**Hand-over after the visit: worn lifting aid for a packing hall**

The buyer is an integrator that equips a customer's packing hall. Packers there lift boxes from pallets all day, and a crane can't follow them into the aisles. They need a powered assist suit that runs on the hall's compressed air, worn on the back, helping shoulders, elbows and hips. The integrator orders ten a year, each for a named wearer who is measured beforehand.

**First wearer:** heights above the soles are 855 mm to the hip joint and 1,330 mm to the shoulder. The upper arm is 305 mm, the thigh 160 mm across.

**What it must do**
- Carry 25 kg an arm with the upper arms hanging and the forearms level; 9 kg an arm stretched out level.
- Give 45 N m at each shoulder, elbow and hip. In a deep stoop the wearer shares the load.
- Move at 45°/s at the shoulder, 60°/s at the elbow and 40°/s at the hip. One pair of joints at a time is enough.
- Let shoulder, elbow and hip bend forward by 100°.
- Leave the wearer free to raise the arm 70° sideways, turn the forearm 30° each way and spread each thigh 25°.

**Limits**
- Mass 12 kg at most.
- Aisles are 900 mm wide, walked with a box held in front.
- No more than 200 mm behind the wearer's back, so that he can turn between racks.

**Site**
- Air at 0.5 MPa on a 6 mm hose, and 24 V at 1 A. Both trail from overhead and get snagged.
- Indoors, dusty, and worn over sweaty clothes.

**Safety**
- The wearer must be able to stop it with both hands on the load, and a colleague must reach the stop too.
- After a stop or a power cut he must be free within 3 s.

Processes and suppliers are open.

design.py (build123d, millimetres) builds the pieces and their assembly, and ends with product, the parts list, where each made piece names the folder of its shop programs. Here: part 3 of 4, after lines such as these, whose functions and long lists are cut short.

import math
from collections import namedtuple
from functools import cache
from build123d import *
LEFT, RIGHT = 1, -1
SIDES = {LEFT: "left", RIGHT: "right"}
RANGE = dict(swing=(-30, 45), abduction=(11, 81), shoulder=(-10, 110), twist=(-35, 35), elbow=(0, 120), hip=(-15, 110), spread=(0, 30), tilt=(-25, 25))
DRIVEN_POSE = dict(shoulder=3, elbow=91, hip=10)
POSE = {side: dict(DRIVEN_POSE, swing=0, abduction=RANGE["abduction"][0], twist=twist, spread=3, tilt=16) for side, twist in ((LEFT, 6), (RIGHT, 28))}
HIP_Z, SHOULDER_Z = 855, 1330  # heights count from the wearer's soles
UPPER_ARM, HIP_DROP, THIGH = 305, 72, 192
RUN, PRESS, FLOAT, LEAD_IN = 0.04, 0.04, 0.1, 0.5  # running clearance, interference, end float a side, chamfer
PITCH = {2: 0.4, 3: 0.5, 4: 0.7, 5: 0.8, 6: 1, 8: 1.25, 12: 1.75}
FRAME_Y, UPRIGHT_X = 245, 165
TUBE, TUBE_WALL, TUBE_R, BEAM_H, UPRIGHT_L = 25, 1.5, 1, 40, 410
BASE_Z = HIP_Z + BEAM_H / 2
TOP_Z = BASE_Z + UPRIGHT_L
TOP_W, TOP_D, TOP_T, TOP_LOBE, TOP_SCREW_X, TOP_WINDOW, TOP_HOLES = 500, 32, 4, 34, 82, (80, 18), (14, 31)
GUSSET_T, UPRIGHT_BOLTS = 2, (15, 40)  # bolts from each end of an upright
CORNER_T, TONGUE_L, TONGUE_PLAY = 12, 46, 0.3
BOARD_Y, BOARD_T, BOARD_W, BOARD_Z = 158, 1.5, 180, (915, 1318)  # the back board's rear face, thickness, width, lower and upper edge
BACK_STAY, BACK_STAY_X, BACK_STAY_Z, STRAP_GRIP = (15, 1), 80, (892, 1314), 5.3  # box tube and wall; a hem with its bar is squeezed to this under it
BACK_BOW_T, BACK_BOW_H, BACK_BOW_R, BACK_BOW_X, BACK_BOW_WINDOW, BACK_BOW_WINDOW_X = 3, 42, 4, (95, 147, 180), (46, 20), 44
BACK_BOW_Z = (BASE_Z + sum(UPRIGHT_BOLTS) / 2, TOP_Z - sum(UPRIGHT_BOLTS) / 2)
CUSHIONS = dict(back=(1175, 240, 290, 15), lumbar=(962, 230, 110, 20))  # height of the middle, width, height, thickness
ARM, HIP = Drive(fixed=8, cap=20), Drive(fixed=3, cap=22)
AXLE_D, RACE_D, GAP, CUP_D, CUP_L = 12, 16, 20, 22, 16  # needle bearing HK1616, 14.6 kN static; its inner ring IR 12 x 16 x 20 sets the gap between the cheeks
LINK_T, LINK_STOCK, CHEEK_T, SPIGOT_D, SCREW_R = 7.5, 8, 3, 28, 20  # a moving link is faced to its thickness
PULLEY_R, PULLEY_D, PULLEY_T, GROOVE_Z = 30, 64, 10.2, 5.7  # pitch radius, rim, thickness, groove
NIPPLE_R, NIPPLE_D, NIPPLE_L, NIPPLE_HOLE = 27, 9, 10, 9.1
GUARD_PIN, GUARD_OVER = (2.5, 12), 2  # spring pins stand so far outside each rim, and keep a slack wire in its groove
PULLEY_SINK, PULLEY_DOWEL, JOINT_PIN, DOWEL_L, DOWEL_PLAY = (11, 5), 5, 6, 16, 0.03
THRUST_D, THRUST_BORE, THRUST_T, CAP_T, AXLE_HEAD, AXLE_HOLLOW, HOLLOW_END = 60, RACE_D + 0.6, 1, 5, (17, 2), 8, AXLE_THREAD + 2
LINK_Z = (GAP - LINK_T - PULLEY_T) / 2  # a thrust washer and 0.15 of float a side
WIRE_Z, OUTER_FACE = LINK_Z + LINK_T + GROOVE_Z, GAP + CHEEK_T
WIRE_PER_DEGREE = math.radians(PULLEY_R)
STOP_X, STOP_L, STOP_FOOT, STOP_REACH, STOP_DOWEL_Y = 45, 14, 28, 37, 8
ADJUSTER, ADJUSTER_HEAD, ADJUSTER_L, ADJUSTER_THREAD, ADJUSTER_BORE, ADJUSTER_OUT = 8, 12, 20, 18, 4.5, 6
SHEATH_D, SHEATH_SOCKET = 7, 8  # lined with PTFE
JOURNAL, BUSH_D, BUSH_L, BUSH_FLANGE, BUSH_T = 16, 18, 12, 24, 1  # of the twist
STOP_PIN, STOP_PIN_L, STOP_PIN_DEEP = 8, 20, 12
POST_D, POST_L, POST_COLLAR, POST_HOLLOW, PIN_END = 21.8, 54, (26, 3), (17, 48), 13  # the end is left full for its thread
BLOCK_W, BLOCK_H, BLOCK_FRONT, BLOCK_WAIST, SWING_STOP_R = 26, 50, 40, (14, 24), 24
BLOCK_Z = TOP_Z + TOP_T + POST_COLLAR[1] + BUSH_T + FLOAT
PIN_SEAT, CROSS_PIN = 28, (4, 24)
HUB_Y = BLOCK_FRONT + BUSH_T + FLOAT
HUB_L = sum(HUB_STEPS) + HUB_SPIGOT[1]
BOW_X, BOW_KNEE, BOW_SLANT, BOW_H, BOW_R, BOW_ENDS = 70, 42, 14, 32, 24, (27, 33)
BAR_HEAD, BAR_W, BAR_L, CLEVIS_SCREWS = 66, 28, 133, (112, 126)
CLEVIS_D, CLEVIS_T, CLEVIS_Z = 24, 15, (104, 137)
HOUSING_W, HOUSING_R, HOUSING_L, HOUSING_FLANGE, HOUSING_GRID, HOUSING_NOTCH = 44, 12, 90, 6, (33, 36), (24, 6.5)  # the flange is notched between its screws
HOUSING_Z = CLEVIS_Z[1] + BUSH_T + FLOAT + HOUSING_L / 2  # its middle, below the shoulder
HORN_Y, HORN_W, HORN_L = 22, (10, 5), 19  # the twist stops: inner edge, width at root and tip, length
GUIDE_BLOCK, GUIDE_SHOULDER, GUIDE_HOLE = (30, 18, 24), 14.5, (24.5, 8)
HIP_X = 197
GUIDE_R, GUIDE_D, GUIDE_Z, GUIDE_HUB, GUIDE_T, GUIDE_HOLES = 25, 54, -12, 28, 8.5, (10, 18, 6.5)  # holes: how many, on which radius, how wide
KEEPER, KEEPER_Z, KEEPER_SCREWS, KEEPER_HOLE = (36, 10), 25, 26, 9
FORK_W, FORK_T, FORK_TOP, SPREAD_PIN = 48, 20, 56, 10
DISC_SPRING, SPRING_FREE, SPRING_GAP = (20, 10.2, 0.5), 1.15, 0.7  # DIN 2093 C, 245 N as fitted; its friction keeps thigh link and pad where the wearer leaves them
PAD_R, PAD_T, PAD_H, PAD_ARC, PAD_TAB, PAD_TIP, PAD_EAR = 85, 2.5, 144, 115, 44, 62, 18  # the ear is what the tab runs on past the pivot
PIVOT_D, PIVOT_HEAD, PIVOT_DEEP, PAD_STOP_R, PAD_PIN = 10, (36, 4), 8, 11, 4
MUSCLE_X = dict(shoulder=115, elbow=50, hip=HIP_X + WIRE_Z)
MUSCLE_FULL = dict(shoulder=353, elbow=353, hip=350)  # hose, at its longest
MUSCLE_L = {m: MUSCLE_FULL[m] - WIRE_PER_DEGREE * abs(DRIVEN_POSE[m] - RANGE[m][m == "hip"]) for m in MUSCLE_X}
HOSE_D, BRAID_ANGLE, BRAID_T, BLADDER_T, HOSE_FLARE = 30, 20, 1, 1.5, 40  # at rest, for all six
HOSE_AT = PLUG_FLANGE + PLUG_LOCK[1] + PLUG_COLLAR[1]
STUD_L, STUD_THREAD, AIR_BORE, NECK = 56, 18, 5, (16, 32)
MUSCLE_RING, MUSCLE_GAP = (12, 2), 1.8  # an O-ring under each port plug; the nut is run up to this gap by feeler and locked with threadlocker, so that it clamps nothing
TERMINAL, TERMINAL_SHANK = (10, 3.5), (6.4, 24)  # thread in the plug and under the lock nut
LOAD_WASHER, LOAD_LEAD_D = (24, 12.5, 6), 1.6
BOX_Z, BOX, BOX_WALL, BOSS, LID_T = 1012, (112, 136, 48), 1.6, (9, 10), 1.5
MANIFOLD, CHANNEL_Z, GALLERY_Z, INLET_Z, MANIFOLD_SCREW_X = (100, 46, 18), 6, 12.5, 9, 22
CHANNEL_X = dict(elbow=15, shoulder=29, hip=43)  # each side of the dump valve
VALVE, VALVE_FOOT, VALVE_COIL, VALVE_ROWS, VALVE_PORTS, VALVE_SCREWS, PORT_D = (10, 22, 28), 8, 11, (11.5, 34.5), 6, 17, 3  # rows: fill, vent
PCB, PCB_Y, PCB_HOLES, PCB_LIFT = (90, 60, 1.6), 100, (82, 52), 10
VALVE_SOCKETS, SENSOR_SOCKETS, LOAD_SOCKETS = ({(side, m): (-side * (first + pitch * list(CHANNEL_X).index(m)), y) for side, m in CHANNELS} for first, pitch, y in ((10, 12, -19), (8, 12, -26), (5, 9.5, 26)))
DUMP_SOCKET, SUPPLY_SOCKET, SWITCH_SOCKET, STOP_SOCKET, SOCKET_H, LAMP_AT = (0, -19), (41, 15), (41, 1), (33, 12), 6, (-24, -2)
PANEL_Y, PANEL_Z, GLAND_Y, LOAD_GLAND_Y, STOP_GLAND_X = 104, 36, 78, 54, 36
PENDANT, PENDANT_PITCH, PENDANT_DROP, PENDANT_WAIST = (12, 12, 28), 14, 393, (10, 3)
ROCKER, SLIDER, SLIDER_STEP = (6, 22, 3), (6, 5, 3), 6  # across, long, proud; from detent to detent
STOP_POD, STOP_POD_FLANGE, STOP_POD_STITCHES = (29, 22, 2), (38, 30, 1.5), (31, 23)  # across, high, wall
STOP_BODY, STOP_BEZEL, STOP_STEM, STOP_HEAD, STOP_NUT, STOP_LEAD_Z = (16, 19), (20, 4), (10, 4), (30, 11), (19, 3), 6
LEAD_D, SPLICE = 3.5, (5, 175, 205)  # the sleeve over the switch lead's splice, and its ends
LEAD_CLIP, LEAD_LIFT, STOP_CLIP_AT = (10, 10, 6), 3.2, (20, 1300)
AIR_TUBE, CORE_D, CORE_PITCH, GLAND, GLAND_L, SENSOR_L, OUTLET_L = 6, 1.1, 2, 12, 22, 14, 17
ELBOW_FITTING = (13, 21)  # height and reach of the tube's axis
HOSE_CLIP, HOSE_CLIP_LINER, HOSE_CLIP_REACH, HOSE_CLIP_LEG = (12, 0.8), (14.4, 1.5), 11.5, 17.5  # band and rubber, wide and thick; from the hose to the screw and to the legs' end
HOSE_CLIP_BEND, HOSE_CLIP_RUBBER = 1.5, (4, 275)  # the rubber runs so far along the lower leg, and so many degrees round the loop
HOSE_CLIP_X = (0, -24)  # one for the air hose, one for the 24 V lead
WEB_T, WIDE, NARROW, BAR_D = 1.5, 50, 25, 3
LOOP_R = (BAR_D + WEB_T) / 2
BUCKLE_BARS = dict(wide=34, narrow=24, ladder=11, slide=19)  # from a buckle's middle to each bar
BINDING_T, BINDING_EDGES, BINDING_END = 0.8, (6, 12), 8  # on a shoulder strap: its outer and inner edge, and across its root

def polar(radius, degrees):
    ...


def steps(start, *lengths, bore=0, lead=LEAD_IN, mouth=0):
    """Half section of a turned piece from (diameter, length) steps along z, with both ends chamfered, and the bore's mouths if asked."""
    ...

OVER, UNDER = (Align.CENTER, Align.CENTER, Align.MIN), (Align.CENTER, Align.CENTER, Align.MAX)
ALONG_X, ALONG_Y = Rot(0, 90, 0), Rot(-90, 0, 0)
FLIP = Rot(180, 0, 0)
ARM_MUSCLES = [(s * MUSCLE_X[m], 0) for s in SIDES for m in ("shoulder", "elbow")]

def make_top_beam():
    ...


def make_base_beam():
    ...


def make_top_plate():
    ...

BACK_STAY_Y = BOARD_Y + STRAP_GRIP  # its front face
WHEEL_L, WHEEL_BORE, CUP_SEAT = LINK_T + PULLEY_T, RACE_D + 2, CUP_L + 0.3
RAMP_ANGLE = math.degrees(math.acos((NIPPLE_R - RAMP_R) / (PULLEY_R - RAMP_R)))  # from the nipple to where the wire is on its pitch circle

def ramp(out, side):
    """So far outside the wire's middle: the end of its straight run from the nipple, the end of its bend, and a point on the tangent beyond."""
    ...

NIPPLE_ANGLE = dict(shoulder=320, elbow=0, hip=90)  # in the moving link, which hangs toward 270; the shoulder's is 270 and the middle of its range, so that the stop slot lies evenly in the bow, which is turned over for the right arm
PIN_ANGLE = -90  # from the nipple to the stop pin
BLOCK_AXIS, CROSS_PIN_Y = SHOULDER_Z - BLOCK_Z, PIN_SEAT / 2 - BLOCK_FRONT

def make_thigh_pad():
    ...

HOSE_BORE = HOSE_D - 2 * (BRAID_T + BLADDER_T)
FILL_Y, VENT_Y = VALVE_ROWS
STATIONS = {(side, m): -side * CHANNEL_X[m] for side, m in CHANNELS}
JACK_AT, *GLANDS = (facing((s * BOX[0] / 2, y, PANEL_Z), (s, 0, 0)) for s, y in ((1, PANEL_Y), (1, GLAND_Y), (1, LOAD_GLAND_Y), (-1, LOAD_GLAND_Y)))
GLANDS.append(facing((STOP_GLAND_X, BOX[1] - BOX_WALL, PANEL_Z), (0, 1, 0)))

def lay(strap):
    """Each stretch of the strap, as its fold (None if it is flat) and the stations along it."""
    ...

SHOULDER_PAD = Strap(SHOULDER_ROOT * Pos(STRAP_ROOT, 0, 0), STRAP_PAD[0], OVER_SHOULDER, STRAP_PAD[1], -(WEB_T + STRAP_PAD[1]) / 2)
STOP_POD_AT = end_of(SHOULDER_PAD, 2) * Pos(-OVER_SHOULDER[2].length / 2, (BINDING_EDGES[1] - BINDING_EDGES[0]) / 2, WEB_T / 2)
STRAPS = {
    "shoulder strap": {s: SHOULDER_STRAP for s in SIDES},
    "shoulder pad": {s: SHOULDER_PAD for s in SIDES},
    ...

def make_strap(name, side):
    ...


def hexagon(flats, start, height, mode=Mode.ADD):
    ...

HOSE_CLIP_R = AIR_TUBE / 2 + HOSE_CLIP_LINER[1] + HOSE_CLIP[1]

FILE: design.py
@cache
def make_hose_clip_liner():
    """A channel round the band's edges. It grips the hose or the lead, so that a snag pulls on the bow and not on the inlet or the plug."""
    (wide, thick), (over, under) = HOSE_CLIP, HOSE_CLIP_LINER
    with BuildPart() as liner:
        with BuildSketch(Plane.YZ) as channel:
            with Locations((0, under / 2)):
                Rectangle(over, under + 2 * thick)
            with Locations((0, thick / 2)):
                Rectangle(wide + 0.1, thick + 0.1, mode=Mode.SUBTRACT)
            with Locations((0, -0.5)):
                Rectangle(wide - 4, 1.2, mode=Mode.SUBTRACT)
        extrude(amount=HOSE_CLIP_RUBBER[0])
        revolve(channel.sketch, Axis((0, 0, HOSE_CLIP_R), (0, 1, 0)), HOSE_CLIP_RUBBER[1])
        split(bisect_by=Plane.XY)  # the screw presses its lips flat
    return liner.part


@cache
def make_gland():
    """Drawn shut on the switch lead, the stop lead, or three load washers' leads."""
    with BuildPart() as gland:
        revolve(steps(-8, (GLAND, 13.5), (14.5, GLAND_L - 5.5)), Axis.Z)
        hexagon(15, 0, 3.5)
        hexagon(15, 7, 8)
        Hole(LEAD_D / 2 + 0.05)
    return gland.part


@cache
def make_lead_clip():
    """Sticks on z = 0; the lead runs along x."""
    with BuildPart() as clip:
        Box(*LEAD_CLIP[:2], 1.2, align=OVER)
        Box(LEAD_CLIP[0] / 2, LEAD_CLIP[2], LEAD_CLIP[2], align=OVER)
        with Locations(Pos(0, 0, LEAD_LIFT) * ALONG_X):
            Hole(LEAD_D / 2 + 0.05)
    return clip.part


def pendant():
    """A case that hangs on its lead at z = 0, with a waist for a finger loop."""
    with BuildPart() as case:
        Box(*PENDANT, align=UNDER)
        fillet(case.edges(), 3)
        with BuildSketch(Plane.XY.offset(-PENDANT[2] / 2)):
            Rectangle(*PENDANT[:2])
            RectangleRounded(PENDANT_WAIST[0], PENDANT_WAIST[0], 2, mode=Mode.SUBTRACT)
        extrude(amount=PENDANT_WAIST[1] / 2, both=True, mode=Mode.SUBTRACT)
    return case.part


KEY_FACE = Plane((0, -PENDANT_WAIST[0] / 2, -PENDANT[2] / 2), x_dir=(1, 0, 0), z_dir=(0, -1, 0))
KEY_SUNK = (PENDANT[1] - PENDANT_WAIST[0]) / 2


@cache
def make_finger_switch():
    """One sprung rocker for the thumb: its upper end lifts, its lower end lowers, and both can't be pressed at once."""
    wide, long, proud = ROCKER
    with BuildPart() as switch:
        add(pendant())
        with BuildSketch(Plane(KEY_FACE.origin, x_dir=KEY_FACE.y_dir, z_dir=KEY_FACE.x_dir)):
            Polygon((-long / 2, 0), (long / 2, 0), (long / 2, KEY_SUNK + proud), (0, KEY_SUNK + 0.5), (-long / 2, KEY_SUNK + proud), align=None)
        extrude(amount=wide / 2, both=True)
    return switch.part


@cache
def make_selector():
    """One knob with three detents, in the body's order from the top: shoulders, elbows, hips."""
    wide, long, proud = SLIDER
    with BuildPart() as selector:
        add(pendant())
        with Locations(KEY_FACE):
            Box(wide, long + 2 * SLIDER_STEP, KEY_SUNK + 0.5, align=OVER)
            Box(wide, long, KEY_SUNK + proud, align=OVER)
    return selector.part


def buckle_frame(builder, start, end, width, high, bar):
    """In a builder: a body from start to end along x, with a window round the bar on which the strap loops."""
    with Locations(((start + end) / 2, 0, -WEB_T / 2)):
        Box(abs(end - start), width + 7, high, align=OVER)
    fillet(builder.edges().filter_by(Axis.Z), 2.5)
    with Locations((math.copysign(abs(bar) - LOOP_R - 2, bar), 0, 0)):
        Box(30, width + 1, 4 * high, align=(Align.MIN if bar > 0 else Align.MAX, Align.CENTER, Align.CENTER), mode=Mode.SUBTRACT)
    with Locations(Pos(bar, 0, LOOP_R) * ALONG_Y):
        Cylinder(BAR_D / 2, width + 3)


@cache
def make_buckle_socket(size, width):
    bar, high = BUCKLE_BARS[size], 10
    with BuildPart() as socket:
        buckle_frame(socket, bar / 2 - 4, -bar - 5, width, high, -bar)
        with Locations((bar / 2 - 4, 0, high / 2 - WEB_T / 2)):
            Box(2.1 * bar - 8, width - 2, high - 4, mode=Mode.SUBTRACT)
        with Locations(*[(-bar / 5, s * (width / 2 + 6), 0) for s in SIDES]):
            Hole(8)
    return socket.part


@cache
def make_buckle_plug(size, width):
    bar, high = BUCKLE_BARS[size], 10
    with BuildPart() as plug:
        buckle_frame(plug, bar / 2 - 3.8, bar + 5, width, high - 1, bar)
        with Locations(*[(bar / 2 - 3, s * (width / 2 - 3.2), high / 2 - WEB_T / 2) for s in SIDES]):
            Box(bar - 5, 4, high - 4.4, align=(Align.MAX, Align.CENTER, Align.CENTER))
    return plug.part


@cache
def make_frame_buckle(size, width, high):
    """An open frame with two bars: the ladder lock, and the waist belt's slide buckle."""
    bar = BUCKLE_BARS[size]
    with BuildPart() as buckle:
        with BuildSketch(Plane.XY.offset(-WEB_T / 2)):
            RectangleRounded(2 * bar + 16, width + high + 1, 3)
            with Locations(*[(s * (bar + 10.5), 0) for s in SIDES]):
                Rectangle(30, width + 1, mode=Mode.SUBTRACT)
        extrude(amount=high)
        with Locations(*[Pos(s * bar, 0, LOOP_R) * ALONG_Y for s in SIDES]):
            Cylinder(BAR_D / 2, width + 3)
        with Locations(*[(s * bar / 4, 0, high - WEB_T / 2) for s in SIDES]):
            Box(bar / 6, width, 3, mode=Mode.SUBTRACT)
    return buckle.part


@cache
def make_belt_loop(width=WIDE, layers=2 * LOOP_R + WEB_T, length=12):
    """Round so much webbing, whose lowest layer lies about z = 0."""
    with BuildPart() as loop:
        with BuildSketch(Plane.YZ):
            with Locations((0, (layers - WEB_T) / 2)):
                RectangleRounded(width + 7, layers + 4, 2.5)
                Rectangle(width + 1, layers, mode=Mode.SUBTRACT)
        extrude(amount=length / 2, both=True)
    return loop.part


# ---- The links in the pose

SIDEWAYS, FORWARD = Plane.YZ.location, Rot(90, 0, 0)  # z out to the side; z ahead
SHOULDER_AT = Pos(BOW_X + ARM.fixed / 2, -FRAME_Y, 0) * SIDEWAYS
ELBOW_AT = Pos(HOUSING_R + ARM.fixed, 0, -UPPER_ARM) * SIDEWAYS * Rot(0, 0, 90)
HIP_AT = Pos(HIP_X, 0, HIP_Z) * SIDEWAYS
GUIDE_AT = HIP_AT * Pos(FRAME_Y - GUIDE_R, GUIDE_Z, 0)
BOX_AT = Plane((0, BOARD_Y, BOX_Z), x_dir=(-1, 0, 0), z_dir=(0, 1, 0)).location
MUSCLE_SEATS = {m: Pos(MUSCLE_X[m], FRAME_Y, TOP_Z - NECK[1]) * FLIP if m == "hip" else Pos(MUSCLE_X[m], FRAME_Y, BASE_Z) for m in MUSCLE_X}
MUSCLE_AT = {m: seat * Pos(0, 0, MUSCLE_GAP) for m, seat in MUSCLE_SEATS.items()}

# joint: the link that it is on, the link that it moves, where it lies on the first, and its axis
TREE = dict(
    swing=("frame", "swing block", (UPRIGHT_X, FRAME_Y, SHOULDER_Z), (0, 0, -1)),
    abduction=("swing block", "bow", (0, 0, 0), (0, -1, 0)),
    shoulder=("bow", "upper arm", (BOW_X + ARM.fixed / 2 + LINK_Z + LINK_T / 2, -FRAME_Y, 0), (-1, 0, 0)),
    twist=("upper arm", "elbow link", (0, 0, 0), (0, 0, -1)),
    elbow=("elbow link", "forearm", (HOUSING_R + ARM.fixed + LINK_Z + LINK_T / 2, 0, -UPPER_ARM), (-1, 0, 0)),
    hip=("frame", "hip link", (HIP_X + LINK_Z + LINK_T / 2, 0, HIP_Z), (-1, 0, 0)),
    spread=("hip link", "thigh", ((FORK_T - LINK_T) / 2, -SPRING_GAP / 2, -HIP_DROP), (0, -1, 0)),
    tilt=("thigh", "pad", (-FORK_T / 2, 0, -THIGH), (1, 0, 0)),
)


def posed(side, frame=Location()):
    links = {"frame": frame, "guide pulley": frame * GUIDE_AT * Pos(0, 0, LINK_Z)}
    for joint, (parent, child, at, axis) in TREE.items():
        links[child] = links[parent] * Pos(at) * Rot(*(POSE[side][joint] * a for a in axis))
    return links | {f"{m} muscle": frame * MUSCLE_AT[m] * Pos(0, 0, MUSCLE_L[m] + 2 * HOSE_AT) for m in MUSCLE_AT}


CUFF_AT, PAD_AT = SIDEWAYS * Pos(0, 0, -LINK_T / 2), Pos(-THRUST_T - PAD_T - PAD_R, -PAD_TAB, 0)
LOWEST = min((posed(side)["pad"] * PAD_AT * make_thigh_pad()).bounding_box().min.Z for side in SIDES)
LINKS = {side: posed(side, Pos(0, 0, -LOWEST)) for side in SIDES}  # the thigh pads' lower edge is z = 0
LEAD_CLIPS = {"elbow link": ELBOW_AT * Pos(33, -9, -ARM.fixed) * FLIP, "bow": SHOULDER_AT * Pos(*polar(20, 315), -ARM.fixed) * Rot(0, 0, 45) * FLIP}

STOP_CLIP = Plane((STOP_CLIP_AT[0], BOARD_Y, STOP_CLIP_AT[1]), x_dir=(0, 0, -1), z_dir=(0, 1, 0)).location
LINKS[RIGHT]["switches"] = Pos((LINKS[RIGHT]["elbow link"] * LEAD_CLIPS["elbow link"] * Pos(-LEAD_CLIP[0] / 2, 0, LEAD_LIFT)).position)  # they hang plumb
Copy = namedtuple("Copy", "name piece link side at")
COPIES = []


def mirrored(at, flip):
    """The mirror image of a place, for a piece that is symmetric along its own axis flip."""
    plane = Plane(at)
    origin, x, z = (Vector(-v.X, v.Y, v.Z) for v in (plane.origin, plane.x_dir, plane.z_dir))
    return Plane(origin, -x if flip == "x" else x, -z if flip == "z" else z).location


def on(link, piece, part, *places, flip="y", sides=SIDES):
    """Copies of a piece at these places on the left link and on the right."""
    for side in sides:
        for place in places or [Location()]:
            at = LINKS[side][link] * place
            COPIES.append(Copy(f"{piece}-{len(names(piece)) + 1}", piece, link, side, at))
            yield (at if side == LEFT else mirrored(at, flip)) * part


def once(piece, part, *places):
    """Copies on the frame that have no mirror image."""
    return on("frame", piece, part, *places, sides=[LEFT])


def worn(name, side):
    return on("frame", f"{SIDES[side].capitalize()} {name}", make_strap(name, side), STRAPS[name][side].start, sides=[side])


def spots(at, points, z, turn=Location()):
    return [at * Pos(*p, z) * turn for p in points]


def outer_washer(at):
    return at * Pos(0, 0, GAP - THRUST_T)


PULLEYS = {joint: SIDEWAYS * Pos(0, 0, -LINK_T / 2) * Rot(0, 0, angle) for joint, angle in NIPPLE_ANGLE.items()}
CUP_AT = Pos(0, 0, WHEEL_L - CUP_SEAT)
STOP_PIN_AT = {joint: at * Rot(0, 0, PIN_ANGLE) for joint, at in PULLEYS.items()}
ARM_JOINTS = [("shoulder", "bow", "upper arm", SHOULDER_AT), ("elbow", "elbow link", "forearm", ELBOW_AT)]
JOINTS = [*[(*j, ARM) for j in ARM_JOINTS], ("hip", "frame", "hip link", HIP_AT, HIP)]
STOP_AT = Plane((STOP_X, 0, 0), x_dir=(0, 1, 0), z_dir=(1, 0, 0)).location
STOP_FACE = STOP_AT * Pos(PULLEY_R, WIRE_Z, STOP_L / 2)
TOP_FACES = [Pos(MUSCLE_X[m], FRAME_Y, TOP_Z + TOP_T) for m in ("shoulder", "elbow")]
TOP_CORNER, BASE_CORNER = (Pos(UPRIGHT_X, FRAME_Y, z) * FORWARD for z in (TOP_Z, BASE_Z))
GUSSET_FACE = TUBE / 2 + GUSSET_T
BLOCK_AT, HUB_AT = Pos(0, 0, -BLOCK_AXIS), FORWARD * Pos(0, 0, HUB_Y)
HOUSING_AT = Pos(0, 0, -HOUSING_Z) * SIDEWAYS
END_CAPS = {"frame": Pos(UPRIGHT_X, FRAME_Y, BLOCK_Z + BLOCK_H + BUSH_T + FLOAT), "swing block": HUB_AT * Pos(0, 0, HUB_L + BUSH_T + FLOAT)}
PIN_BUSHES = {"swing block": [BLOCK_AT * FLIP, BLOCK_AT * Pos(0, 0, BLOCK_H)], "bow": [HUB_AT * FLIP, HUB_AT * Pos(0, 0, HUB_L)]}
TWIST_BUSHES = [Pos(0, 0, HOUSING_L / 2 - HOUSING_Z), Pos(0, 0, -HOUSING_L / 2 - HOUSING_Z) * FLIP]
SPREAD_AT, PIVOT_AT = Pos(TREE["spread"][2]) * Pos(0, SPRING_GAP / 2, 0) * ALONG_Y, Pos(TREE["tilt"][2]) * SIDEWAYS
STAY_BACK, BOARD_FRONT = BACK_STAY_Y + BACK_STAY[0], BOARD_Y - BOARD_T
HOSE_CLIPS = [Plane((x, STAY_BACK + BACK_BOW_T, BACK_BOW_Z[0]), x_dir=(1, 0, 0), z_dir=(0, 1, 0)).location for x in HOSE_CLIP_X]
KEEPER_TOP = HIP_AT * Pos(FRAME_Y, KEEPER_Z + KEEPER[1] / 2, 0) * Rot(90, 0, 0)  # z points down
STRUT_FEET = [Pos(0, FRAME_Y, BASE_Z - TUBE_WALL), Pos(0, FRAME_Y, TOP_Z - BEAM_H + TUBE_WALL) * FLIP]
LOAD_WASHERS = {m: seat * FLIP * Pos(0, 0, NECK[1] + TOP_T if m == "hip" else BEAM_H) * Rot(0, 0, -90 if m == "hip" else 90) for m, seat in MUSCLE_SEATS.items()}
CUSHION_AT = {name: Pos(0, BOARD_Y - BOARD_T, CUSHIONS[name][0]) * FORWARD for name in CUSHIONS}
AIR_ELBOWS = {m: MUSCLE_AT[m] * Pos(0, 0, -STUD_L) * FLIP * Rot(0, 0, 90) for m in MUSCLE_AT}
PENDANTS = {name: Pos(k * PENDANT_PITCH / 2, 0, -PENDANT_DROP) for name, k in (("Finger switch", -1), ("Selector", 1))}
STOP_PANEL = STOP_POD_AT * Pos(0, 0, STOP_POD[1])


def on_back(points, y, turn=Location()):
    """Places behind the wearer's back, with z ahead."""
    return [Pos(x, y, z) * FORWARD * turn for x, z in points]


# ---- Names, places and ways

UP, DOWN = (0, 0, 1), (0, 0, -1)


def copies(piece, side=None, link=None):
    return [c for c in COPIES if c.piece == piece and side in (None, c.side) and link in (None, c.link)]


def names(piece, side=None, link=None):
    return [c.name for c in copies(piece, side, link)]


def one(piece, side=None, link=None):
    return names(piece, side, link)[0]


def body(side, link):
    return link if link == "frame" else f"{SIDES[side]} {link}"


def point(side, at, where=(0, 0, 0)):
    x, y, z = (at * Pos(where)).position
    return [round(v, 4) for v in (side * x, y, z)]


def heading(side, at, way):
    return point(side, Rot(at.orientation), Vector(way).normalized())


def hinge(side, name, parent, child, at, axis, **more):
    return {"name": body(side, name), "type": "hinge", "on": body(side, parent), "moves": body(side, child), "at": point(side, LINKS[side][parent], at), "axis": [side * v for v in heading(side, LINKS[side][parent], axis)], **more}


def travel(side, joint):
    return [a - POSE[side][joint] for a in RANGE[joint]]


def pull(joint):
    """What a muscle shortens for a degree of its joint; the hip's straightens, and the others bend."""
    return round(-WIRE_PER_DEGREE if joint == "hip" else WIRE_PER_DEGREE, 4)


STOPS = dict(swing=("Stop pin", 0, "Top plate"), abduction=("Stop pin", 1, "Abduction hub"), twist=("Sheath guide", 0, "Elbow link"), spread=("Thigh link", 0, "Hip link"), tilt=("Pad stop pin", 0, "Thigh pad"))
SPEED = dict(shoulder=45, elbow=60, hip=40)
RAISED = dict(shoulder=90, abduction=25)  # the swing's whole range is free only with the arm up; lowered, the wearer's body ends it long before the pin


def joints(side):
    held = dict(abduction="hand", twist="hand")  # the wearer's arm moves and holds them
    held |= dict(spread=[one("Disc spring", side, "hip link"), one("Spread bush", side)], tilt=[one("Disc spring", side, "thigh"), one("Thigh pad", side)])
    for joint, (parent, child, at, axis) in TREE.items():
        free = {"holds_by": held[joint]} if joint in held else {}
        first = {"after": {body(side, j): a - POSE[side][j] for j, a in RAISED.items()}} if joint == "swing" else {}
        yield hinge(side, joint, parent, child, at, axis, range=travel(side, joint), **free, **first)
    for m, at in MUSCLE_AT.items():
        yield {"name": body(side, f"{m} muscle"), "type": "slide", "on": "frame", "moves": body(side, f"{m} muscle"), "at": point(side, LINKS[side][f"{m} muscle"]), "axis": heading(side, at, DOWN), "range": sorted(pull(m) * a for a in travel(side, m))}
    yield hinge(side, "guide", "frame", "guide pulley", (GUIDE_AT * Pos(0, 0, WIRE_Z)).position, TREE["hip"][3])


def hose(muscle, side):
    return [one(f"{muscle.capitalize()} {layer}", side) for layer in ("bladder", "braid")]


def joins(side):
    def each(piece, link, seat, how):
        return [[name, one(seat, side, link), how] for name in names(piece, side, link)]

    for k, m in enumerate(MUSCLE_AT):
        bladder, braid = hose(m, side)
        plugs, ferrules = ((names(fixed, side)[k], one(moving, side, f"{m} muscle")) for fixed, moving in (("Port plug", "End plug"), ("Ferrule", "Ferrule")))
        yield from [[bladder, plug, "crimp"] for plug in plugs]
        yield from [[ferrule, gripped, "crimp"] for ferrule, plug in zip(ferrules, plugs) for gripped in (braid, plug)]
    for piece, link, seat in PRESSED:
        yield from each(piece, link, seat, "press")
    yield from [[pin, names("Hip plate", side)[1], "press"] for pin in names("Guard pin", side, "frame")]
    yield from each("Cuff insert", "forearm", f"{SIDES[side].capitalize()} cuff", "press")  # knurled and heat-set
    yield from each("Thigh lining", "pad", "Thigh pad", "glue") + each("Twist circlip", "upper arm", "Twist pin", "snap")
    strap = {name: one(f"{SIDES[side].capitalize()} {name}") for name in STRAPS if name != "waist belt"}
    yield [strap["shoulder pad"], strap["shoulder strap"], "glue"]  # sewn into a sleeve of the strap
    yield from [[strap["shoulder binding"], strap[name], "sew"] for name in ("shoulder strap", "sternum strap")] + [[strap["hip strap"], "Waist belt-1", "sew"]]
    loops = [("shoulder strap", "Ladder lock"), ("stay strap", "Hip buckle socket")]  # the other strap of each is drawn through to fit
    yield from [[strap[name], one(eye, side), "sew"] for name, eye in loops]


PRESSED = [
    ("Stop pin", "swing block", "Swing block"), ("Abduction pin", "swing block", "Swing block"), ("Cross pin", "swing block", "Swing block"), ("Shoulder bush", "swing block", "Swing block"),
    ("Guard pin", "bow", "Shoulder cheek"), ("Guard pin", "elbow link", "Elbow cheek"), ("Shoulder bush", "bow", "Abduction hub"), ("Arm axle", "bow", "Shoulder bow"), ("Arm bush", "elbow link", "Twist housing"), ("Arm axle", "elbow link", "Elbow link"),
    ("Arm bearing outer ring", "upper arm", "Arm pulley"), ("Pulley dowel", "upper arm", "Upper arm"), ("Arm bearing outer ring", "forearm", "Arm pulley"), ("Pulley dowel", "forearm", "Forearm link"),
    ("Joint stop pin", "upper arm", "Upper arm"), ("Joint stop pin", "forearm", "Forearm link"), ("Block dowel", "bow", "Shoulder bow"), ("Block dowel", "elbow link", "Elbow link"),
    ("Hip axle", "frame", "Hip plate"), ("Hip bearing outer ring", "hip link", "Hip pulley"), ("Pulley dowel", "hip link", "Hip link"), ("Hip bearing outer ring", "guide pulley", "Guide pulley"),
    ("Spread bush", "thigh", "Thigh link"), ("Pad stop pin", "thigh", "Thigh link"),
]


# ---- Wires, tubes and leads

def via(side, link, *marks, at=Location()):
    """Points of a cable on a link, each with the way that it runs there."""
    at = LINKS[side][link] * at
    return [[body(side, link), point(side, at, where), heading(side, at, way)] for where, way in marks]


def wrap(radius, z, start, end):
    """Round a pulley from one angle to the other."""
    count = math.ceil(abs(end - start) / 45)
    angles = [start + (end - start) * k / count for k in range(count + 1)]
    return [((*polar(radius, a), z), (*polar(1, a + math.copysign(90, end - start)), 0)) for a in angles]


SHEATH_SEAT, SHEATH_CLEAR = (ADJUSTER_OUT + ADJUSTER_HEAD + s * SHEATH_SOCKET for s in (-1, 1))
LOOP_TOP = dict(shoulder=((0, -35, 92), (2, -3, 0)), elbow=((84, -135, 104), (1, -1.5, 0)))  # over the swing block and over the bow


def sheath(side, m):
    top = via(side, "frame", ((0, 0, SHEATH_SEAT), UP), ((0, 0, SHEATH_CLEAR), UP), at=TOP_FACES[m == "elbow"])
    ends = ((0, 0, SHEATH_CLEAR), DOWN), ((0, 0, SHEATH_SEAT), DOWN)
    if m == "shoulder":
        return top + via(side, "swing block", LOOP_TOP[m]) + via(side, "bow", *ends, at=SHOULDER_AT * STOP_FACE)
    eye = [((CLEVIS_T / 2 + GUIDE_HOLE[0], 0, k * (GUIDE_BLOCK[2] / 2 + 3) - sum(CLEVIS_SCREWS) / 2), DOWN) for k in (1, -1)]
    return top + via(side, "bow", LOOP_TOP[m]) + via(side, "upper arm", ((40, 0, 10), (0, 0, -1)), *eye) + via(side, "elbow link", *ends, at=ELBOW_AT * STOP_FACE)


def wire(side, m):
    _, fixed, moving, at, _ = next(j for j in JOINTS if j[0] == m)
    stud = via(side, f"{m} muscle", ((0, 0, TERMINAL[1] + TERMINAL_SHANK[1]), UP))
    z, way = LINK_T + GROOVE_Z, 1 if m == "hip" else -1
    anchor = [((NIPPLE_R, y, z), (0, -way, 0)) for y in (ramp(0, way)[0].Y, way * NIPPLE_D / 2)]
    if m == "hip":
        lead = via(side, "frame", *wrap(GUIDE_R, WIRE_Z, 0, -90), at=GUIDE_AT) + via(side, "frame", *wrap(PULLEY_R, WIRE_Z, 270, 195), at=at)
        return stud + lead + via(side, moving, *wrap(PULLEY_R, z, 80, RAMP_ANGLE), *anchor, at=PULLEYS[m])
    inlet = via(side, "frame", ((0, 0, ADJUSTER_OUT - ADJUSTER_L), UP), at=TOP_FACES[m == "elbow"])
    lead = via(side, fixed, *wrap(PULLEY_R, WIRE_Z, 90, 195 - DRIVEN_POSE[m]), at=at)
    return stud + inlet + sheath(side, m) + lead + via(side, moving, *wrap(PULLEY_R, z, -RAMP_ANGLE - 10, -RAMP_ANGLE), *anchor, at=PULLEYS[m])


def air_tube(side, m):
    x, y, reach, behind = CHANNEL_X[m], BOARD_Y + CHANNEL_Z, ELBOW_FITTING[1], STAY_BACK + 20
    start = via(side, "frame", ((x, y, BOX_Z - 3), DOWN), ((x, y, BOX_Z - OUTLET_L - 4), DOWN))
    end = via(side, "frame", *[((out, 0, ELBOW_FITTING[0]), (-1, 0, 0)) for out in (reach + 4, 8)], at=AIR_ELBOWS[m])
    if m == "hip":  # behind the frame, past the upright
        gate = UPRIGHT_X - TUBE / 2 - AIR_TUBE
        middle = [((BACK_STAY_X + 5, behind + 8, BASE_Z + 60), (3, 1, 0)), ((gate, FRAME_Y, BASE_Z + 80), (0, 2, 1)), ((UPRIGHT_X, FRAME_Y + 30, BASE_Z + 190), UP), ((MUSCLE_X[m] - 4, FRAME_Y + 52, TOP_Z), UP)]
    else:
        middle = [(((2 * x + MUSCLE_X[m]) / 3, behind - 4, BASE_Z + 45), (MUSCLE_X[m] - x, 10, -100)), ((MUSCLE_X[m], behind, HIP_Z - 25), DOWN)]
    return start + via(side, "frame", *middle) + end


def core(socket, pin, *marks):
    """In the valve box, from a unit down to a pin of its socket on the controller; pins count from the socket's middle."""
    dx, dy = polar(pin * CORE_PITCH, 90 if socket in (SUPPLY_SOCKET, SWITCH_SOCKET) else 0)
    x, y, z = socket[0] + dx, PCB_Y + socket[1] + dy, PCB_LIFT + PCB[2]
    return via(LEFT, "frame", *marks, ((x, y, z + SOCKET_H + 2), DOWN), ((x, y, z), DOWN), at=BOX_AT)


def box_cores():
    """A channel's fill and vent valve share one plug; the fill valve's cores pass between two vent valves."""
    fill, vent, clear, ahead = FILL_Y + VALVE_COIL / 2, VENT_Y + VALVE_COIL / 2, MANIFOLD[1] + SENSOR_L, (0, 1, 0)
    for pin in (-0.5, 0.5):
        low, high = (MANIFOLD[2] + VALVE[2] - under + pin * CORE_PITCH for under in (12, 4))
        for (side, m), x in STATIONS.items():
            socket, gap = VALVE_SOCKETS[side, m], x + side * (VALVE[0] / 2 + 2)
            yield core(socket, pin - 1, ((x + side * VALVE[0] / 4, fill, low), ahead), ((gap, vent - VALVE_COIL, low), ahead), ((gap, MANIFOLD[1], low), ahead), ((socket[0] - 2, clear + 6, low), ahead))
            yield core(socket, pin + 1, ((x, vent, high), ahead), ((socket[0] + 2, clear + 6, high), ahead))
        yield core(DUMP_SOCKET, pin, ((0, fill, low), ahead), ((0, clear, low), ahead))
        yield core(SUPPLY_SOCKET, pin, ((BOX[0] / 2 - BOX_WALL - 10, PANEL_Y + pin * 2 * CORE_PITCH, PANEL_Z), (-1, 0, 0)))
    for pin in (-1, 0, 1):
        for channel, x in STATIONS.items():
            x += pin * CORE_PITCH
            yield core(SENSOR_SOCKETS[channel], pin, ((x, clear, CHANNEL_Z), ahead), ((x, clear + 5, CHANNEL_Z + 7), UP), ((x, clear + 5, CHANNEL_Z + 18), UP), ((x - math.copysign(4, x), clear + 10, CHANNEL_Z + 23), (-x / 40, 1, 0)))


def through_gland(side, y, u=0, v=0):
    """Points of a lead on its way into the valve box, so far off the gland's axis."""
    return via(side, "frame", *[((BOX[0] / 2 + out, BOARD_Y + PANEL_Z + v, BOX_Z + y + u), (-1, 0, 0)) for out in (GLAND_L + 2, -9)])


def load_lead(side, m):
    """Three cores in one jacket, from a load washer to its socket."""
    k, x = list(MUSCLE_AT).index(m), MUSCLE_X[m]
    start = via(side, "frame", ((LOAD_WASHER[0] / 2 + 3, 0, LOAD_WASHER[2] / 2), (1, 0, 0)), at=LOAD_WASHERS[m])
    if m == "hip":
        way = [((x, FRAME_Y - 28, TOP_Z - 15), DOWN), ((UPRIGHT_X - 25, FRAME_Y - 45, BOX_Z + 110), (-1, 0, -2))]
    else:
        way = [((x + 8, FRAME_Y - 26, HIP_Z), UP), ((BACK_STAY_X + 16 + 2 * k, FRAME_Y - 45, BOX_Z), UP)]
    socket = LOAD_SOCKETS[side, m]
    return start + via(side, "frame", *way) + through_gland(side, LOAD_GLAND_Y, *polar(0.6 * LOAD_LEAD_D, 120 * k + 120)) + core(socket, 0, ((socket[0] - 4 * side, PCB_Y - 6, PANEL_Z + 2), (0, 1, 0)))


def switch_lead():
    """From the splice up the right arm, behind the shoulder and down the frame. A bight behind the upper arm pays out as the arm is raised"""
    hang = via(RIGHT, "switches", ((0, 0, -SPLICE[1]), UP))
    clips = [via(RIGHT, link, *[((end * LEAD_CLIP[0] / 2, 0, LEAD_LIFT), (1, 0, 0)) for end in (-1, 1)], at=at) for link, at in LEAD_CLIPS.items()]
    arm = clips[0] + via(RIGHT, "elbow link", *[((0, HOUSING_R + 7, end * (HOUSING_L / 2 + 8) - HOUSING_Z), UP) for end in (-1, 1)])
    bow = via(RIGHT, "upper arm", ((-8, 44, -106), (-1, 3, 1)), ((-18, 66, -84), UP), ((-22, 32, -60), (0, -4, 1)), ((-20, 2, -36), UP)) + clips[1] + via(RIGHT, "bow", ((BOW_KNEE, -140, -BOW_H / 2), (-1, 4, -2)))
    back = via(RIGHT, "frame", ((UPRIGHT_X + 22, FRAME_Y - 45, TOP_Z - 110), DOWN), ((UPRIGHT_X - 40, BOARD_Y + PANEL_Z - 6, BOX_Z + GLAND_Y + 25), (-1, 0, -1)))
    return hang + arm + bow + back + through_gland(RIGHT, GLAND_Y) + core(SWITCH_SOCKET, 0, ((SWITCH_SOCKET[0] - 5, GLAND_Y + 13, PANEL_Z - 3), (0, 3, -1)))


def stop_lead():
    """Two cores in one jacket, tacked along the right shoulder strap and led down the back board."""
    pod = via(RIGHT, "frame", *[((-x, 0, STOP_LEAD_Z), (-1, 0, 0)) for x in (STOP_BODY[0] / 2, STOP_POD[0] / 2 + 2)], at=STOP_POD_AT)
    strap = [mark for station in lay(SHOULDER_PAD)[1][1][6:1:-2] for mark in via(RIGHT, "frame", ((0, 0, WEB_T + LEAD_D / 2 + BINDING_T), (-1, 0, 0)), at=SHOULDER_PAD.start * station.at)]
    clip = via(RIGHT, "frame", *[((end * LEAD_CLIP[0] / 2, 0, LEAD_LIFT), (1, 0, 0)) for end in (-1, 1)], at=STOP_CLIP)
    bow = via(RIGHT, "frame", ((STOP_CLIP_AT[0], BACK_STAY_Y + 4, BACK_BOW_Z[1] - BACK_BOW_H / 2), DOWN))
    gland = via(LEFT, "frame", *[((0, 0, out), DOWN) for out in (GLAND_L + 2, -9)], at=BOX_AT * GLANDS[-1])
    return pod + strap + clip + bow + gland + core(STOP_SOCKET, 0)


def pendant_cores(at, count):
    """The cores of a thin lead, from a pendant up to the splice."""
    for x, y in (polar(CORE_D / 2 / math.sin(math.pi / count), 360 * k / count) for k in range(count)):
        yield via(RIGHT, "switches", ((x, y, 0), UP), at=at) + via(RIGHT, "switches", ((x + at.position.X / 8, y, -SPLICE[2]), UP))


# ---- Order of assembly

def put(piece, side=None, link=None, way=UP, far=30, pick=slice(None)):
    """Steps for these copies, which come from this way in their own coordinates."""
    groups = {}
    for c in copies(piece, side, link)[pick]:
        groups.setdefault(tuple(heading(c.side, c.at, way)), []).append(c.name)
    return [{"put": group, "from": list(way), "travel": far} for way, group in groups.items()]


def bench(name, side, *steps):
    return {"group": body(side, name), "steps": sum(steps, [])}


def bring(name, side, at, way, far):
    return [{"put": [f"@{body(side, name)}"], "from": heading(side, at, way), "travel": far}]


def aside(name, side, at, way, far, *steps):
    """A group that is built on the bench, and then brought in."""
    return [bench(name, side, *steps), *bring(name, side, at, way, far)]


def round_corner(what, side, at, *moves):
    return {"put": what, "path": [point(side, Rot(at.orientation), way) for way in moves]}


FIRST, SECOND, FIRST_TWO, FROM_THIRD = slice(0, 1), slice(1, 2), slice(2), slice(2, None)


def bearing(kind, side, fixed, moving, inner=FIRST):
    (step,) = put(f"{kind} bearing outer ring", side, moving)
    return [dict(step, put=step["put"] + names(f"{kind} bearing inner ring", side, fixed)[inner])]


def fit_muscle(side, m):
    k, link = list(MUSCLE_AT).index(m), f"{m} muscle"
    pick = slice(k, k + 1)
    ends = put("Ferrule", side, "frame", DOWN, 35, pick), put("Ferrule", side, link, DOWN, 35), put("Port plug", side, None, DOWN, 35, pick), put("End plug", side, link, DOWN, 35)
    ring, neck = put("Muscle ring", side, None, DOWN, STUD_L + 5, pick), put("Muscle neck", side, far=STUD_L + 5) if m == "hip" else []
    return aside(f"{m} hose", side, MUSCLE_AT[m], UP, STUD_L + 5, [{"put": hose(m, side)}], *ends, ring, neck)


def fit_wire(side, m):
    """The rope maker threads an arm's sheath, adjusters and their nuts on the wire before he swages stud and nipple. So the stud goes in first: down through top plate and beam, or up
    through the keeper, and through its lock nut into the muscle, which is turned on to it. The far end is laid sideways into the slits of guide, stop block and pulley."""
    link = f"{m} muscle"
    return put("Stud nut", side, link, (0, 1, 0), 15) + put("Wire stud", side, link, far=130)


def fit_pulley(side, joint, link):
    """The moving link with its pulley and bearing goes on the axle between two thrust washers."""
    _, fixed, moving, at, drive = next(j for j in JOINTS if j[0] == joint)
    kind = "Hip" if drive is HIP else "Arm"
    pieces = [link, "Pulley dowel", *["Joint stop pin"] * (drive is ARM), f"{kind} pulley", "Pulley screw"]
    wheel = [put(piece, side, moving) for piece in pieces] + [bearing(kind, side, fixed, moving)]
    on_link, on_axle = put("Arm thrust washer", side, moving, DOWN), put("Hip thrust washer", side, fixed, pick=FIRST)
    return on_axle + aside(f"{joint} wheel", side, LINKS[side][fixed] * at, UP, 30, *wheel, on_link) + put("Wire nipple", side, moving) + put(f"{kind} thrust washer", side, fixed, pick=slice(-1, None))


def each_of(pieces, side=None, link=None, **how):
    return [step for piece in pieces for step in put(piece, side, link, **how)]


def fit_frame():
    yield from put("Base beam") + put("Corner block", far=TONGUE_L + 5)
    for side in SIDES:
        yield from put("Upright", side, way=(-1, 0, 0)) + fit_muscle(side, "shoulder") + fit_muscle(side, "elbow")
    yield from put("Strut foot", pick=FIRST) + put("Strut", way=(-1, 0, 0)) + put("Strut foot", way=DOWN, pick=SECOND)
    yield from aside("top unit", LEFT, Location(), UP, BEAM_H + 5, put("Top beam"), put("Top plate"), put("Top plate screw", far=BEAM_H + 5))
    yield from put("Swing post", far=POST_L + 5) + put("Crush sleeve", way=DOWN)
    for gusset in ("Top gusset", "Base gusset"):
        yield from [step for side in SIDES for step in put(gusset, side, pick=FIRST) + put(gusset, side, way=DOWN, pick=SECOND)]
    yield from put("Beam bolt", far=45) + put("Beam nut", far=10) + put("Back bow", way=(0, -1, 0)) + put("Upright bolt", far=60) + put("Upright nut", far=10)
    for side in SIDES:
        yield from fit_muscle(side, "hip") + fit_wire(side, "shoulder") + fit_wire(side, "elbow")
    yield from each_of(["Frame adjuster nut", "Frame adjuster", "Load washer", "Muscle nut", "Air elbow"], link="frame")


def fit_leg(side):
    links = LINKS[side]
    yield from aside("inner plate", side, HIP_AT, UP, 30, put("Hip plate", side, pick=FIRST), put("Hip axle", side, way=DOWN, far=40), put("Wire keeper", side), put("Keeper screw", side, pick=FIRST_TWO))
    yield from each_of(["Tail spacer", "Guide axle", "Bracket spacer"], side) + fit_wire(side, "hip") + fit_pulley(side, "hip", "Hip link") + put("Guide collar", side, pick=FIRST)
    yield from aside("guide wheel", side, GUIDE_AT, UP, 30, put("Guide pulley", side), bearing("Hip", side, "frame", "guide pulley", SECOND))
    yield from put("Guide collar", side, pick=SECOND) + put("Hip plate", side, pick=SECOND) + put("Belt stay", side, way=DOWN)
    yield from each_of(["Corner washer", "Corner screw", "Bracket screw", "Stay screw"], side, far=45) + put("Keeper screw", side, pick=FROM_THIRD) + each_of(["Hip cap", "Axle screw", "Guard pin"], side, "frame")
    yield from put("Keeper plate", side, way=(0, 1, 0)) + put("Keeper plate screw", side, far=12)
    yield from [round_corner([nut], side, Location(), (-14, 0, 0), (0, 0, -120)) for nut in names("Bracket nut", side)]
    yield bench("lined pad", side, put("Thigh pad", side), put("Thigh lining", side, way=(-1, 2, 0)))
    pad = bring("lined pad", side, links["thigh"], (-1, 0, 0), 10)
    yield from aside("thigh and pad", side, links["thigh"], DOWN, 30, put("Thigh link", side), put("Spread bush", side), each_of(["Pad stop pin", "Pad washer"], side, way=DOWN), pad, put("Disc spring", side, "thigh"), put("Pad pivot", side, way=DOWN), put("Pad screw", side))
    yield from put("Disc spring", side, "hip link", (0, -1, 0)) + put("Spread pin", side, way=DOWN, far=FORK_W + 10) + put("Spread clip", side, way=(-1, 0, 0), far=15)


def fit_arm(side):
    links = LINKS[side]

    def close(link, cheek):
        return put("Block dowel", side, link) + put("Stop block", side, link, (0, 1, 0)) + put(cheek, side) + each_of(["Cheek screw", "Arm cap", "Axle screw", "Guard pin", "Joint adjuster nut", "Joint adjuster"], side, link, far=35)

    def cap(link):
        return each_of(["End cap", "End cap screw"], side, link)

    yield from aside("swing unit", side, links["swing block"], UP, BLOCK_H + 5, each_of(["Swing block", "Shoulder bush", "Abduction pin", "Cross pin", "Stop pin"], side, "swing block")) + cap("frame")
    yield from aside("bow unit", side, links["bow"] * HUB_AT, UP, HUB_L + 5, put("Abduction hub", side), put("Shoulder bow", side, way=(0, -1, 0)), put("Shoulder bush", side, "bow"), put("Hub screw", side), put("Arm axle", side, "bow", DOWN, 40)) + cap("swing block")
    yield from fit_pulley(side, "shoulder", "Upper arm") + close("bow", "Shoulder cheek")
    yield from put("Twist pin", side, way=DOWN, far=35) + put("Sheath guide", side, way=(1, 0, 0)) + put("Clevis screw", side)
    yield from aside("twist unit", side, links["elbow link"], DOWN, HOUSING_L + 5, each_of(["Twist housing", "Arm bush"], side, "elbow link")) + each_of(["Twist shim", "Twist circlip"], side, way=DOWN, far=10)
    yield bench("elbow unit", side, put("Elbow link", side), put("Arm axle", side, "elbow link", DOWN, 40))
    yield round_corner([f"@{body(side, 'elbow unit')}"], side, links["elbow link"], (0, 0, -HORN_L - 5), (20, 0, 0))  # its horns slide up beside the sheath guide
    yield from each_of(["Housing screw", "Oil screw"], side)
    yield from fit_pulley(side, "elbow", "Forearm link") + put("Elbow stop", side) + close("elbow link", "Elbow cheek") + put("Elbow stop screw", side)
    yield bench("cuff unit", side, each_of([f"{SIDES[side].capitalize()} cuff", "Cuff insert"], side))
    yield round_corner([f"@{body(side, 'cuff unit')}"], side, links["forearm"] * CUFF_AT, (0, 0, -LINK_T), (0, -220, 0))
    yield from put("Cuff screw", side)


def threaded(*straps):
    return [{"put": [one(f"{side} {name}")], "in_place": "threaded"} for name in straps for side in BOTH]


def fit_back():
    ports = each_of(["Manifold", "Air inlet", "Air outlet", "Pressure sensor", "Relief valve", "Gallery plug", "Dump valve", "Fill valve", "Vent valve", "Valve screw"])
    yield bench("valve block", LEFT, ports)
    yield bench("box unit", LEFT, each_of(["Valve box", "Box insert"]), put("Supply socket", way=DOWN), each_of(["Gland", "Supply socket nut", "Gland nut"], far=15))
    box = bring("valve block", LEFT, BOX_AT, UP, 30), each_of(["Manifold screw", "Standoff", "Standoff screw", "Controller", "Controller screw"]), bring("box unit", LEFT, BOX_AT, UP, 60), each_of(["Box screw", "Valve lid", "Lid screw"])
    straps = threaded("shoulder strap", "shoulder pad", "shoulder binding", "rib strap", "chest belt") + [{"put": ["Waist belt-1"], "in_place": "threaded"}]
    straps += each_of(["Wide hem bar", "Narrow hem bar"], way=(0, 1, 0), far=WIDE + 5) + put("Belt packer")
    stays = [{"put": names("Back stay"), "from": [0, 1, 0], "travel": 20}] + put("Stay sleeve", way=DOWN) + each_of(["Clamp screw", "Board screw", "Strap washer", "Board nut"], far=30)
    yield from aside("back unit", LEFT, BOX_AT, DOWN, 80, put("Back board"), box[0], box[1], straps, stays, *box[2:])
    yield from each_of(["Bow washer", "Bow screw", "Hose clip screw"]) + [{"put": list(clip), "from": [0, 1, 0], "travel": 12} for clip in zip(names("Hose clip"), names("Hose clip liner"))] + put("Hose clip nut", far=10)
    for name in names("Bow nut"):
        low = next(c for c in COPIES if c.name == name).at.position.Z + LOWEST < BOX_Z
        yield round_corner([name], LEFT, Location(), (0, 12, 0), (0, 0, -100 if low else 150))
    yield from each_of(["Back pad", "Lumbar pad", "Back facing", "Lumbar facing"])


def fit_buckles():
    yield from threaded("sternum strap", "stay strap", "hip strap")
    yield {"put": ["Waist buckle-1"], "along": "Waist belt-1"}
    for k, side in enumerate(BOTH):
        yield {"put": [names("Ladder lock")[k]], "along": one(f"{side} shoulder strap")}
        yield {"put": [names("Belt loop")[k]], "along": one(f"{side} chest belt")}
        yield {"put": [names(f"Hip buckle {half}")[k] for half in ("socket", "plug")], "along": one(f"{side} stay strap")}
    for name, strap in (("Chest", "chest belt"), ("Sternum", "sternum strap")):
        yield {"put": [one(f"{name} buckle {half}") for half in ("socket", "plug")], "along": one(f"Left {strap}")}
    yield from [{"put": [loop], "along": one(strap)} for loop, strap in ((one("Waist belt loop"), "Waist belt"), (one("Sternum slider"), "Left sternum strap"))]
    yield from put("Lead clip", far=10) + each_of(PENDANTS, way=DOWN)
    button = [dict(step, put=[one("Stop switch"), one("Stop button")]) for step in put("Stop switch")]
    yield from aside("stop unit", RIGHT, STOP_POD_AT, UP, 20, put("Stop pod"), button, put("Stop nut"))


def move(seconds, **angles):
    turns = {body(side, joint): a - POSE[side][joint] for side in SIDES for joint, a in angles.items()}
    return {"move": turns | {"switch leads": turns["right shoulder"]}, "seconds": seconds}


# ---- What the pieces are

AL6061, AL7075, AL5052, STAINLESS, BRASS, STEEL = "aluminium 6061-T6", "aluminium 7075-T6", "aluminium 5052-H32", "stainless steel 303", "brass C360", "alloy steel 42CrMo4"
BLACK, BRIGHT, HARD, BLACKENED = "black anodised", "aluminium", "dark grey anodised", "blackened steel"
BOTH = ("Left", "Right")
MADE = {
    (AL6061, BLACK): ["Base beam", "Top beam", "Upright", "Corner block", "Top gusset", "Base gusset", "Abduction hub", "Shoulder bow", "Twist housing", "Muscle neck", "End cap", "Strut", "Back stay"],
    ("aluminium 6061-T4", BLACK): ["Ferrule"],
    (AL6061, HARD): ["Guide pulley"],
    (AL6061, BRIGHT): ["Port plug", "End plug", "Sheath guide", "Shoulder cheek", "Elbow cheek", "Belt stay", "Bracket spacer", "Wire keeper", "Manifold", "Crush sleeve", "Stay sleeve", "Strut foot", "Wide hem bar", "Narrow hem bar"],
    (AL7075, BLACK): ["Top plate", "Swing block", "Upper arm", "Elbow link", "Forearm link", "Back board"],
    (AL7075, BRIGHT): ["Hip plate", "Hip link", "Thigh link", "Arm pulley", "Hip pulley", "Stop block", "Thigh pad", "Joint adjuster", "Frame adjuster", "Tail spacer", "Guide axle"],
    (AL7075, HARD): ["Spread pin", "Pad pivot"],
    (STEEL, BLACKENED): ["Swing post", "Abduction pin", "Twist pin"],
    (AL5052, BLACK): ["Back bow"],
    (STAINLESS, "stainless steel"): ["Arm axle", "Hip axle", "Elbow stop"],
    (BRASS, "brass"): ["Arm cap", "Hip cap"],
    ("acetal (POM)", "black plastic"): ["Arm thrust washer", "Hip thrust washer", "Pad washer", "Guide collar", "Keeper plate", "Belt packer"],
    ("ABS", "black plastic"): ["Valve lid"],
    ("PA12", "black plastic"): ["Left cuff", "Right cuff", "Valve box"],
    ("PA12", "yellow plastic"): ["Stop pod"],
    ("foam", "black foam"): ["Back pad", "Lumbar pad", "Thigh lining", *[f"{s} shoulder pad" for s in BOTH]],
    ("fabric", "black fabric"): ["Back facing", "Lumbar facing", *[f"{s} {name}" for s in BOTH for name in ("rib strap", "chest belt", "stay strap", "hip strap")]],
    ("fabric", "#7d765c fabric"): [f"{s} shoulder {name}" for s in BOTH for name in ("strap", "binding")],
    ("fabric", "#564a34 fabric"): [f"{s} sternum strap" for s in BOTH],
    ("fabric", "#3d5214 fabric"): ["Waist belt"],
    ("FR4", "green plastic"): ["Controller"],
}
STANDARD = {
    "ISO7380 M3x6": ["Controller screw", "Standoff screw", "Box screw", "Lid screw"], "ISO7380 M3x8": ["Keeper plate screw"], "ISO7380 M4x8": ["Manifold screw"], "ISO7380 M4x10": ["Elbow stop screw", "Keeper screw"],
    "ISO7380 M4x14": ["Housing screw", "Board screw"], "ISO7380 M4x25": ["Bow screw"], "ISO7380 M4x30": ["Clamp screw"], "ISO7380 M4x35": ["Bracket screw", "Stay screw"],
    "ISO7380 M5x6": ["Top plate screw"], "ISO7380 M5x12": ["Hose clip screw"], "ISO7380 M5x16": ["Hub screw", "Cuff screw"], "ISO7380 M5x22": ["Clevis screw"], "ISO7380 M5x30": ["Cheek screw"],
    "ISO7380 M5x40": ["Beam bolt", "Upright bolt", "Corner screw"], "ISO7380 M6x6": ["Oil screw"], "ISO7380 M6x16": ["End cap screw", "Axle screw", "Pad screw"], "ISO4762 M2x12": ["Valve screw"], "ISO4762 M4x12": ["Pulley screw"],
    "ISO10511 M4": ["Bracket nut", "Board nut", "Bow nut"], "ISO7040 M5": ["Beam nut", "Upright nut", "Hose clip nut"], "ISO4035 M6": ["Stud nut"], "ISO4035 M8": ["Joint adjuster nut", "Frame adjuster nut"], "ISO4035 M12": ["Muscle nut"],
    "ISO2338 5x16": ["Pulley dowel"], "DIN6799 8": ["Spread clip"], "INSERT M3x6": ["Box insert"], "INSERT M5x8": ["Cuff insert"], "ORING 12x2": ["Muscle ring"],
}
BRIGHT_SCREWS = ["Housing screw", "Cheek screw", "Elbow stop screw", "Clevis screw", "Oil screw", "Keeper screw", "Keeper plate screw"]

def thread(d, length, male=True, pitch=None, start=0):
    return {"male": male, "d": d, "pitch": pitch or PITCH[d], "from": [0, 0, start], "to": [0, 0, start + length]}


def unit(name, material, finish, grams, *threads):
    return {"bought": name, "material": material, "finish": finish, "grams": grams, **({"threads": list(threads)} if threads else {})}


PORT = thread(6, -4.5)
UNITS = {
    **{f"{m.capitalize()} {layer}": unit(f"McKibben muscle actuator hose {HOSE_D} x {length}, bore {HOSE_BORE:g}, braid angle {BRAID_ANGLE}, 7.5 bar, {m}", material, f"black {material}", grams)
       for m, length in MUSCLE_FULL.items() for layer, material, grams in (("bladder", "rubber", 44), ("braid", "fabric", 18))},
    **{f"{kind} bearing {ring} ring": unit(f"drawn cup needle bearing HK1616 with inner ring IR 12 x 16 x 20, {kind.lower()}", "bearing steel 100Cr6", "ground steel", grams)
       for kind in ("Arm", "Hip") for ring, grams in (("inner", 13.8), ("outer", 16))},
    **{name: unit(f"slotted spring pin ISO 8752 {d} x {length}, heavy duty", "spring steel", "blackened steel", grams) for name, (d, length), grams in (("Guard pin", GUARD_PIN, 0.27), ("Cross pin", CROSS_PIN, 1.4))},
    **{name: unit("large washer ISO7093 M4, 12 x 1", "stainless steel 304", "stainless steel", 0.8) for name in ("Strap washer", "Bow washer")},
    "Corner washer": unit("large washer ISO7093 M5, 15 x 1", "stainless steel 304", "stainless steel", 1.2),
    "Twist shim": unit("shim ring 16 x 22 x 1, steel, DIN 988", "spring steel", "blackened steel", 1.4),
    "Twist circlip": unit("shaft circlip DIN 471 16 x 1, groove 15.2 x 1.1", "spring steel", "blackened steel", 0.8),
    **{name: unit(f"hardened dowel pin {d} m6 x {length}, steel, ISO 8734", "hardened steel, 60 HRC", "ground steel", grams)
       for name, d, length, grams in (("Stop pin", STOP_PIN, STOP_PIN_L, 7.9), ("Joint stop pin", JOINT_PIN, DOWEL_L, 3.5), ("Block dowel", JOINT_PIN, DOWEL_L, 3.5), ("Pad stop pin", PAD_PIN, 12, 1.2))},
    "Wire stud": unit("swage stud M6 for 4 mm wire rope", "stainless steel 316", "stainless steel", 7, thread(6, sum(TERMINAL), start=-TERMINAL[0])),
    "Wire nipple": unit("barrel nipple 9 x 10, swaged on the wire rope", "stainless steel 316", "stainless steel", 4.5),
    "Shoulder bush": unit("flanged composite bush 18 x 20 x 12, flange 26", "mild steel strip with sintered bronze and PTFE lining", "tin-plated steel", 7),
    "Arm bush": unit("flanged plain bush 16 x 18 x 12, flange 24, plastic", "PA6", "dark grey plastic", 1.2),
    "Spread bush": unit("flanged plain bush 10 x 12 x 10, flange 18, wrapped bronze", "phosphor bronze", "bronze", 4),
    "Disc spring": unit("disc spring DIN 2093 C, 20 x 10.2 x 0.5, 254 N", "spring steel 51CrV4", "blackened steel", 0.9) | {"flexible": True},
    "Load washer": unit("load washer sensor M12, 24 x 6, 5 kN, amplified, 5 V 0.015 W", "stainless steel 420", "stainless steel", 15),
    "Air elbow": unit("push-in elbow M6 for 6 mm tube", "PBT-GF30", "black plastic", 7, PORT),
    "Air outlet": unit("push-in connector M6 for 6 mm tube, round, with hexagon socket, 10 bar", BRASS, "nickel", 4, PORT),
    "Gallery plug": unit("blanking plug M6 with sealing ring, 10 bar", BRASS, "nickel", 3, PORT),
    "Air inlet": unit("push-in check valve M6 for 6 mm tube, 10 bar", BRASS, "nickel", 10, PORT),
    "Relief valve": unit("relief valve M6, 5.5 bar", BRASS, "brass", 11, PORT),
    "Pressure sensor": unit("pressure sensor M6, 0 to 10 bar, 5 V 0.01 W", "PBT-GF30", "grey plastic", 5, PORT),
    "Fill valve": unit("10 mm solenoid valve 2/2, normally closed, tight both ways, 24 V 1 W, 7 bar, 90 l/min", "PBT-GF30", "grey plastic", 16),
    "Vent valve": unit("10 mm solenoid valve 2/2, normally open, silenced exhaust through its coil, 24 V 1 W, 7 bar, 90 l/min", "PBT-GF30", "grey plastic", 16),
    "Dump valve": unit("15 mm solenoid valve 3/2 for a manifold, normally closed, exhaust through its coil, 24 V 1.5 W, 7 bar, 180 l/min", "PBT-GF30", "grey plastic", 26),
    "Standoff": unit("hexagon standoff M3 x 10, female-female", BRASS, "brass", 1.6, thread(3, PCB_LIFT, False)),
    **{name: unit("emergency stop button 16 mm, 30 mm head, short body with lead, latching, twist release, 1 NC, 24 V 1 A", "PA6", finish, grams, *threads)
       for name, finish, grams, *threads in (("Stop switch", "black plastic", 8, thread(STOP_BODY[0], -STOP_BODY[1], pitch=1)), ("Stop button", "red plastic", 5))},
    "Stop nut": unit("thin panel nut M16x1", "PA6", "black plastic", 0.5, thread(STOP_BODY[0], STOP_NUT[1], False, 1)),
    "Supply socket": unit("GX aviation connector, 12 mm panel socket, 2 pins, 125 V, 5 A", "zinc", "nickel", 6, thread(12, 9.5, pitch=1)),
    "Supply socket nut": unit("thin panel nut M12x1", BRASS, "nickel", 1, thread(12, 2, False, 1)),
    "Hose clip": unit("P-clip 6 mm, band 12 wide, rubber-lined steel, M5", "zinc steel", "zinc steel", 4.4),
    "Hose clip liner": unit("P-clip 6 mm, band 12 wide, rubber-lined steel, M5", "rubber", "black rubber", 0.7) | {"flexible": True},
    "Gland": unit("cable gland M12 x 1.5, nylon", "PA6", "black plastic", 3.5, thread(GLAND, -8, pitch=1.5)),
    "Gland nut": unit("thin panel nut M12x1.5", "PA6", "black plastic", 0.5, thread(GLAND, 3, False, 1.5)),
    "Lead clip": unit("self-adhesive cable clip 10 x 10 for 3.5 mm", "PA6", "black plastic", 0.3),
    "Finger switch": unit("finger switch with a sprung centre-off rocker, three cores, 5 V", "ABS", "black plastic", 5),
    "Selector": unit("finger switch with a three-position detented slide, four cores, 5 V", "ABS", "black plastic", 5),
    "Waist buckle": unit("slide buckle for 50 mm webbing", AL6061, "brass", 22),
    "Ladder lock": unit("ladder lock buckle for 25 mm webbing", "acetal (POM)", "black plastic", 4),
    "Belt loop": unit("belt loop for 50 mm webbing", "acetal (POM)", "black plastic", 3),
    "Waist belt loop": unit("flat belt loop for 50 mm webbing", "acetal (POM)", "#3d5214 plastic", 2),
    "Sternum slider": unit("slider for 25 mm webbing", "acetal (POM)", "black plastic", 1.5),
    **{f"{name} buckle {half}": unit(f"side release buckle for {width} mm webbing, {name.lower()}", "acetal (POM)", "black plastic", grams)
       for name, width, grams in (("Chest", WIDE, 14), ("Sternum", NARROW, 5), ("Hip", NARROW, 5)) for half in ("socket", "plug")},
}
PIECES = {
    **{name: {"folder": name.lower().replace(" ", "_"), "material": material, "finish": finish} for (material, finish), group in MADE.items() for name in group},
    **{name: {"bought": size, **({"finish": "zinc steel"} if name in BRIGHT_SCREWS else {})} for size, group in STANDARD.items() for name in group},
    **UNITS,
}
PIECES["Ferrule"]["set"] = True
for name in ("Arm pulley", "Hip pulley"):
    PIECES[name]["folder"] = "arm_pulley"
for name in ("Joint adjuster", "Frame adjuster"):
    PIECES[name] |= {"folder": "joint_adjuster", "threads": [thread(ADJUSTER, ADJUSTER_THREAD, start=-ADJUSTER_L)]}
PIECES["Top plate"]["threads"] = [dict(thread(ADJUSTER, 0, False), **{"from": [x, y, -TOP_T / 2], "to": [x, y, TOP_T / 2]}) for x, y in ARM_MUSCLES]
PIECES["Stop block"]["threads"] = [dict(thread(ADJUSTER, 0, False), **{"from": [PULLEY_R, WIRE_Z, -STOP_L / 2], "to": [PULLEY_R, WIRE_Z, STOP_L / 2]})]

if __name__ == "__main__":
    assembly = Compound(children=[
        *once("Base beam", make_base_beam(), Pos(0, FRAME_Y, HIP_Z)),  # Base beam
        *once("Top beam", make_top_beam(), Pos(0, FRAME_Y, TOP_Z - BEAM_H / 2)),  # Top beam
        *once("Top plate", make_top_plate(), Pos(0, FRAME_Y, TOP_Z + TOP_T / 2)),  # Top plate
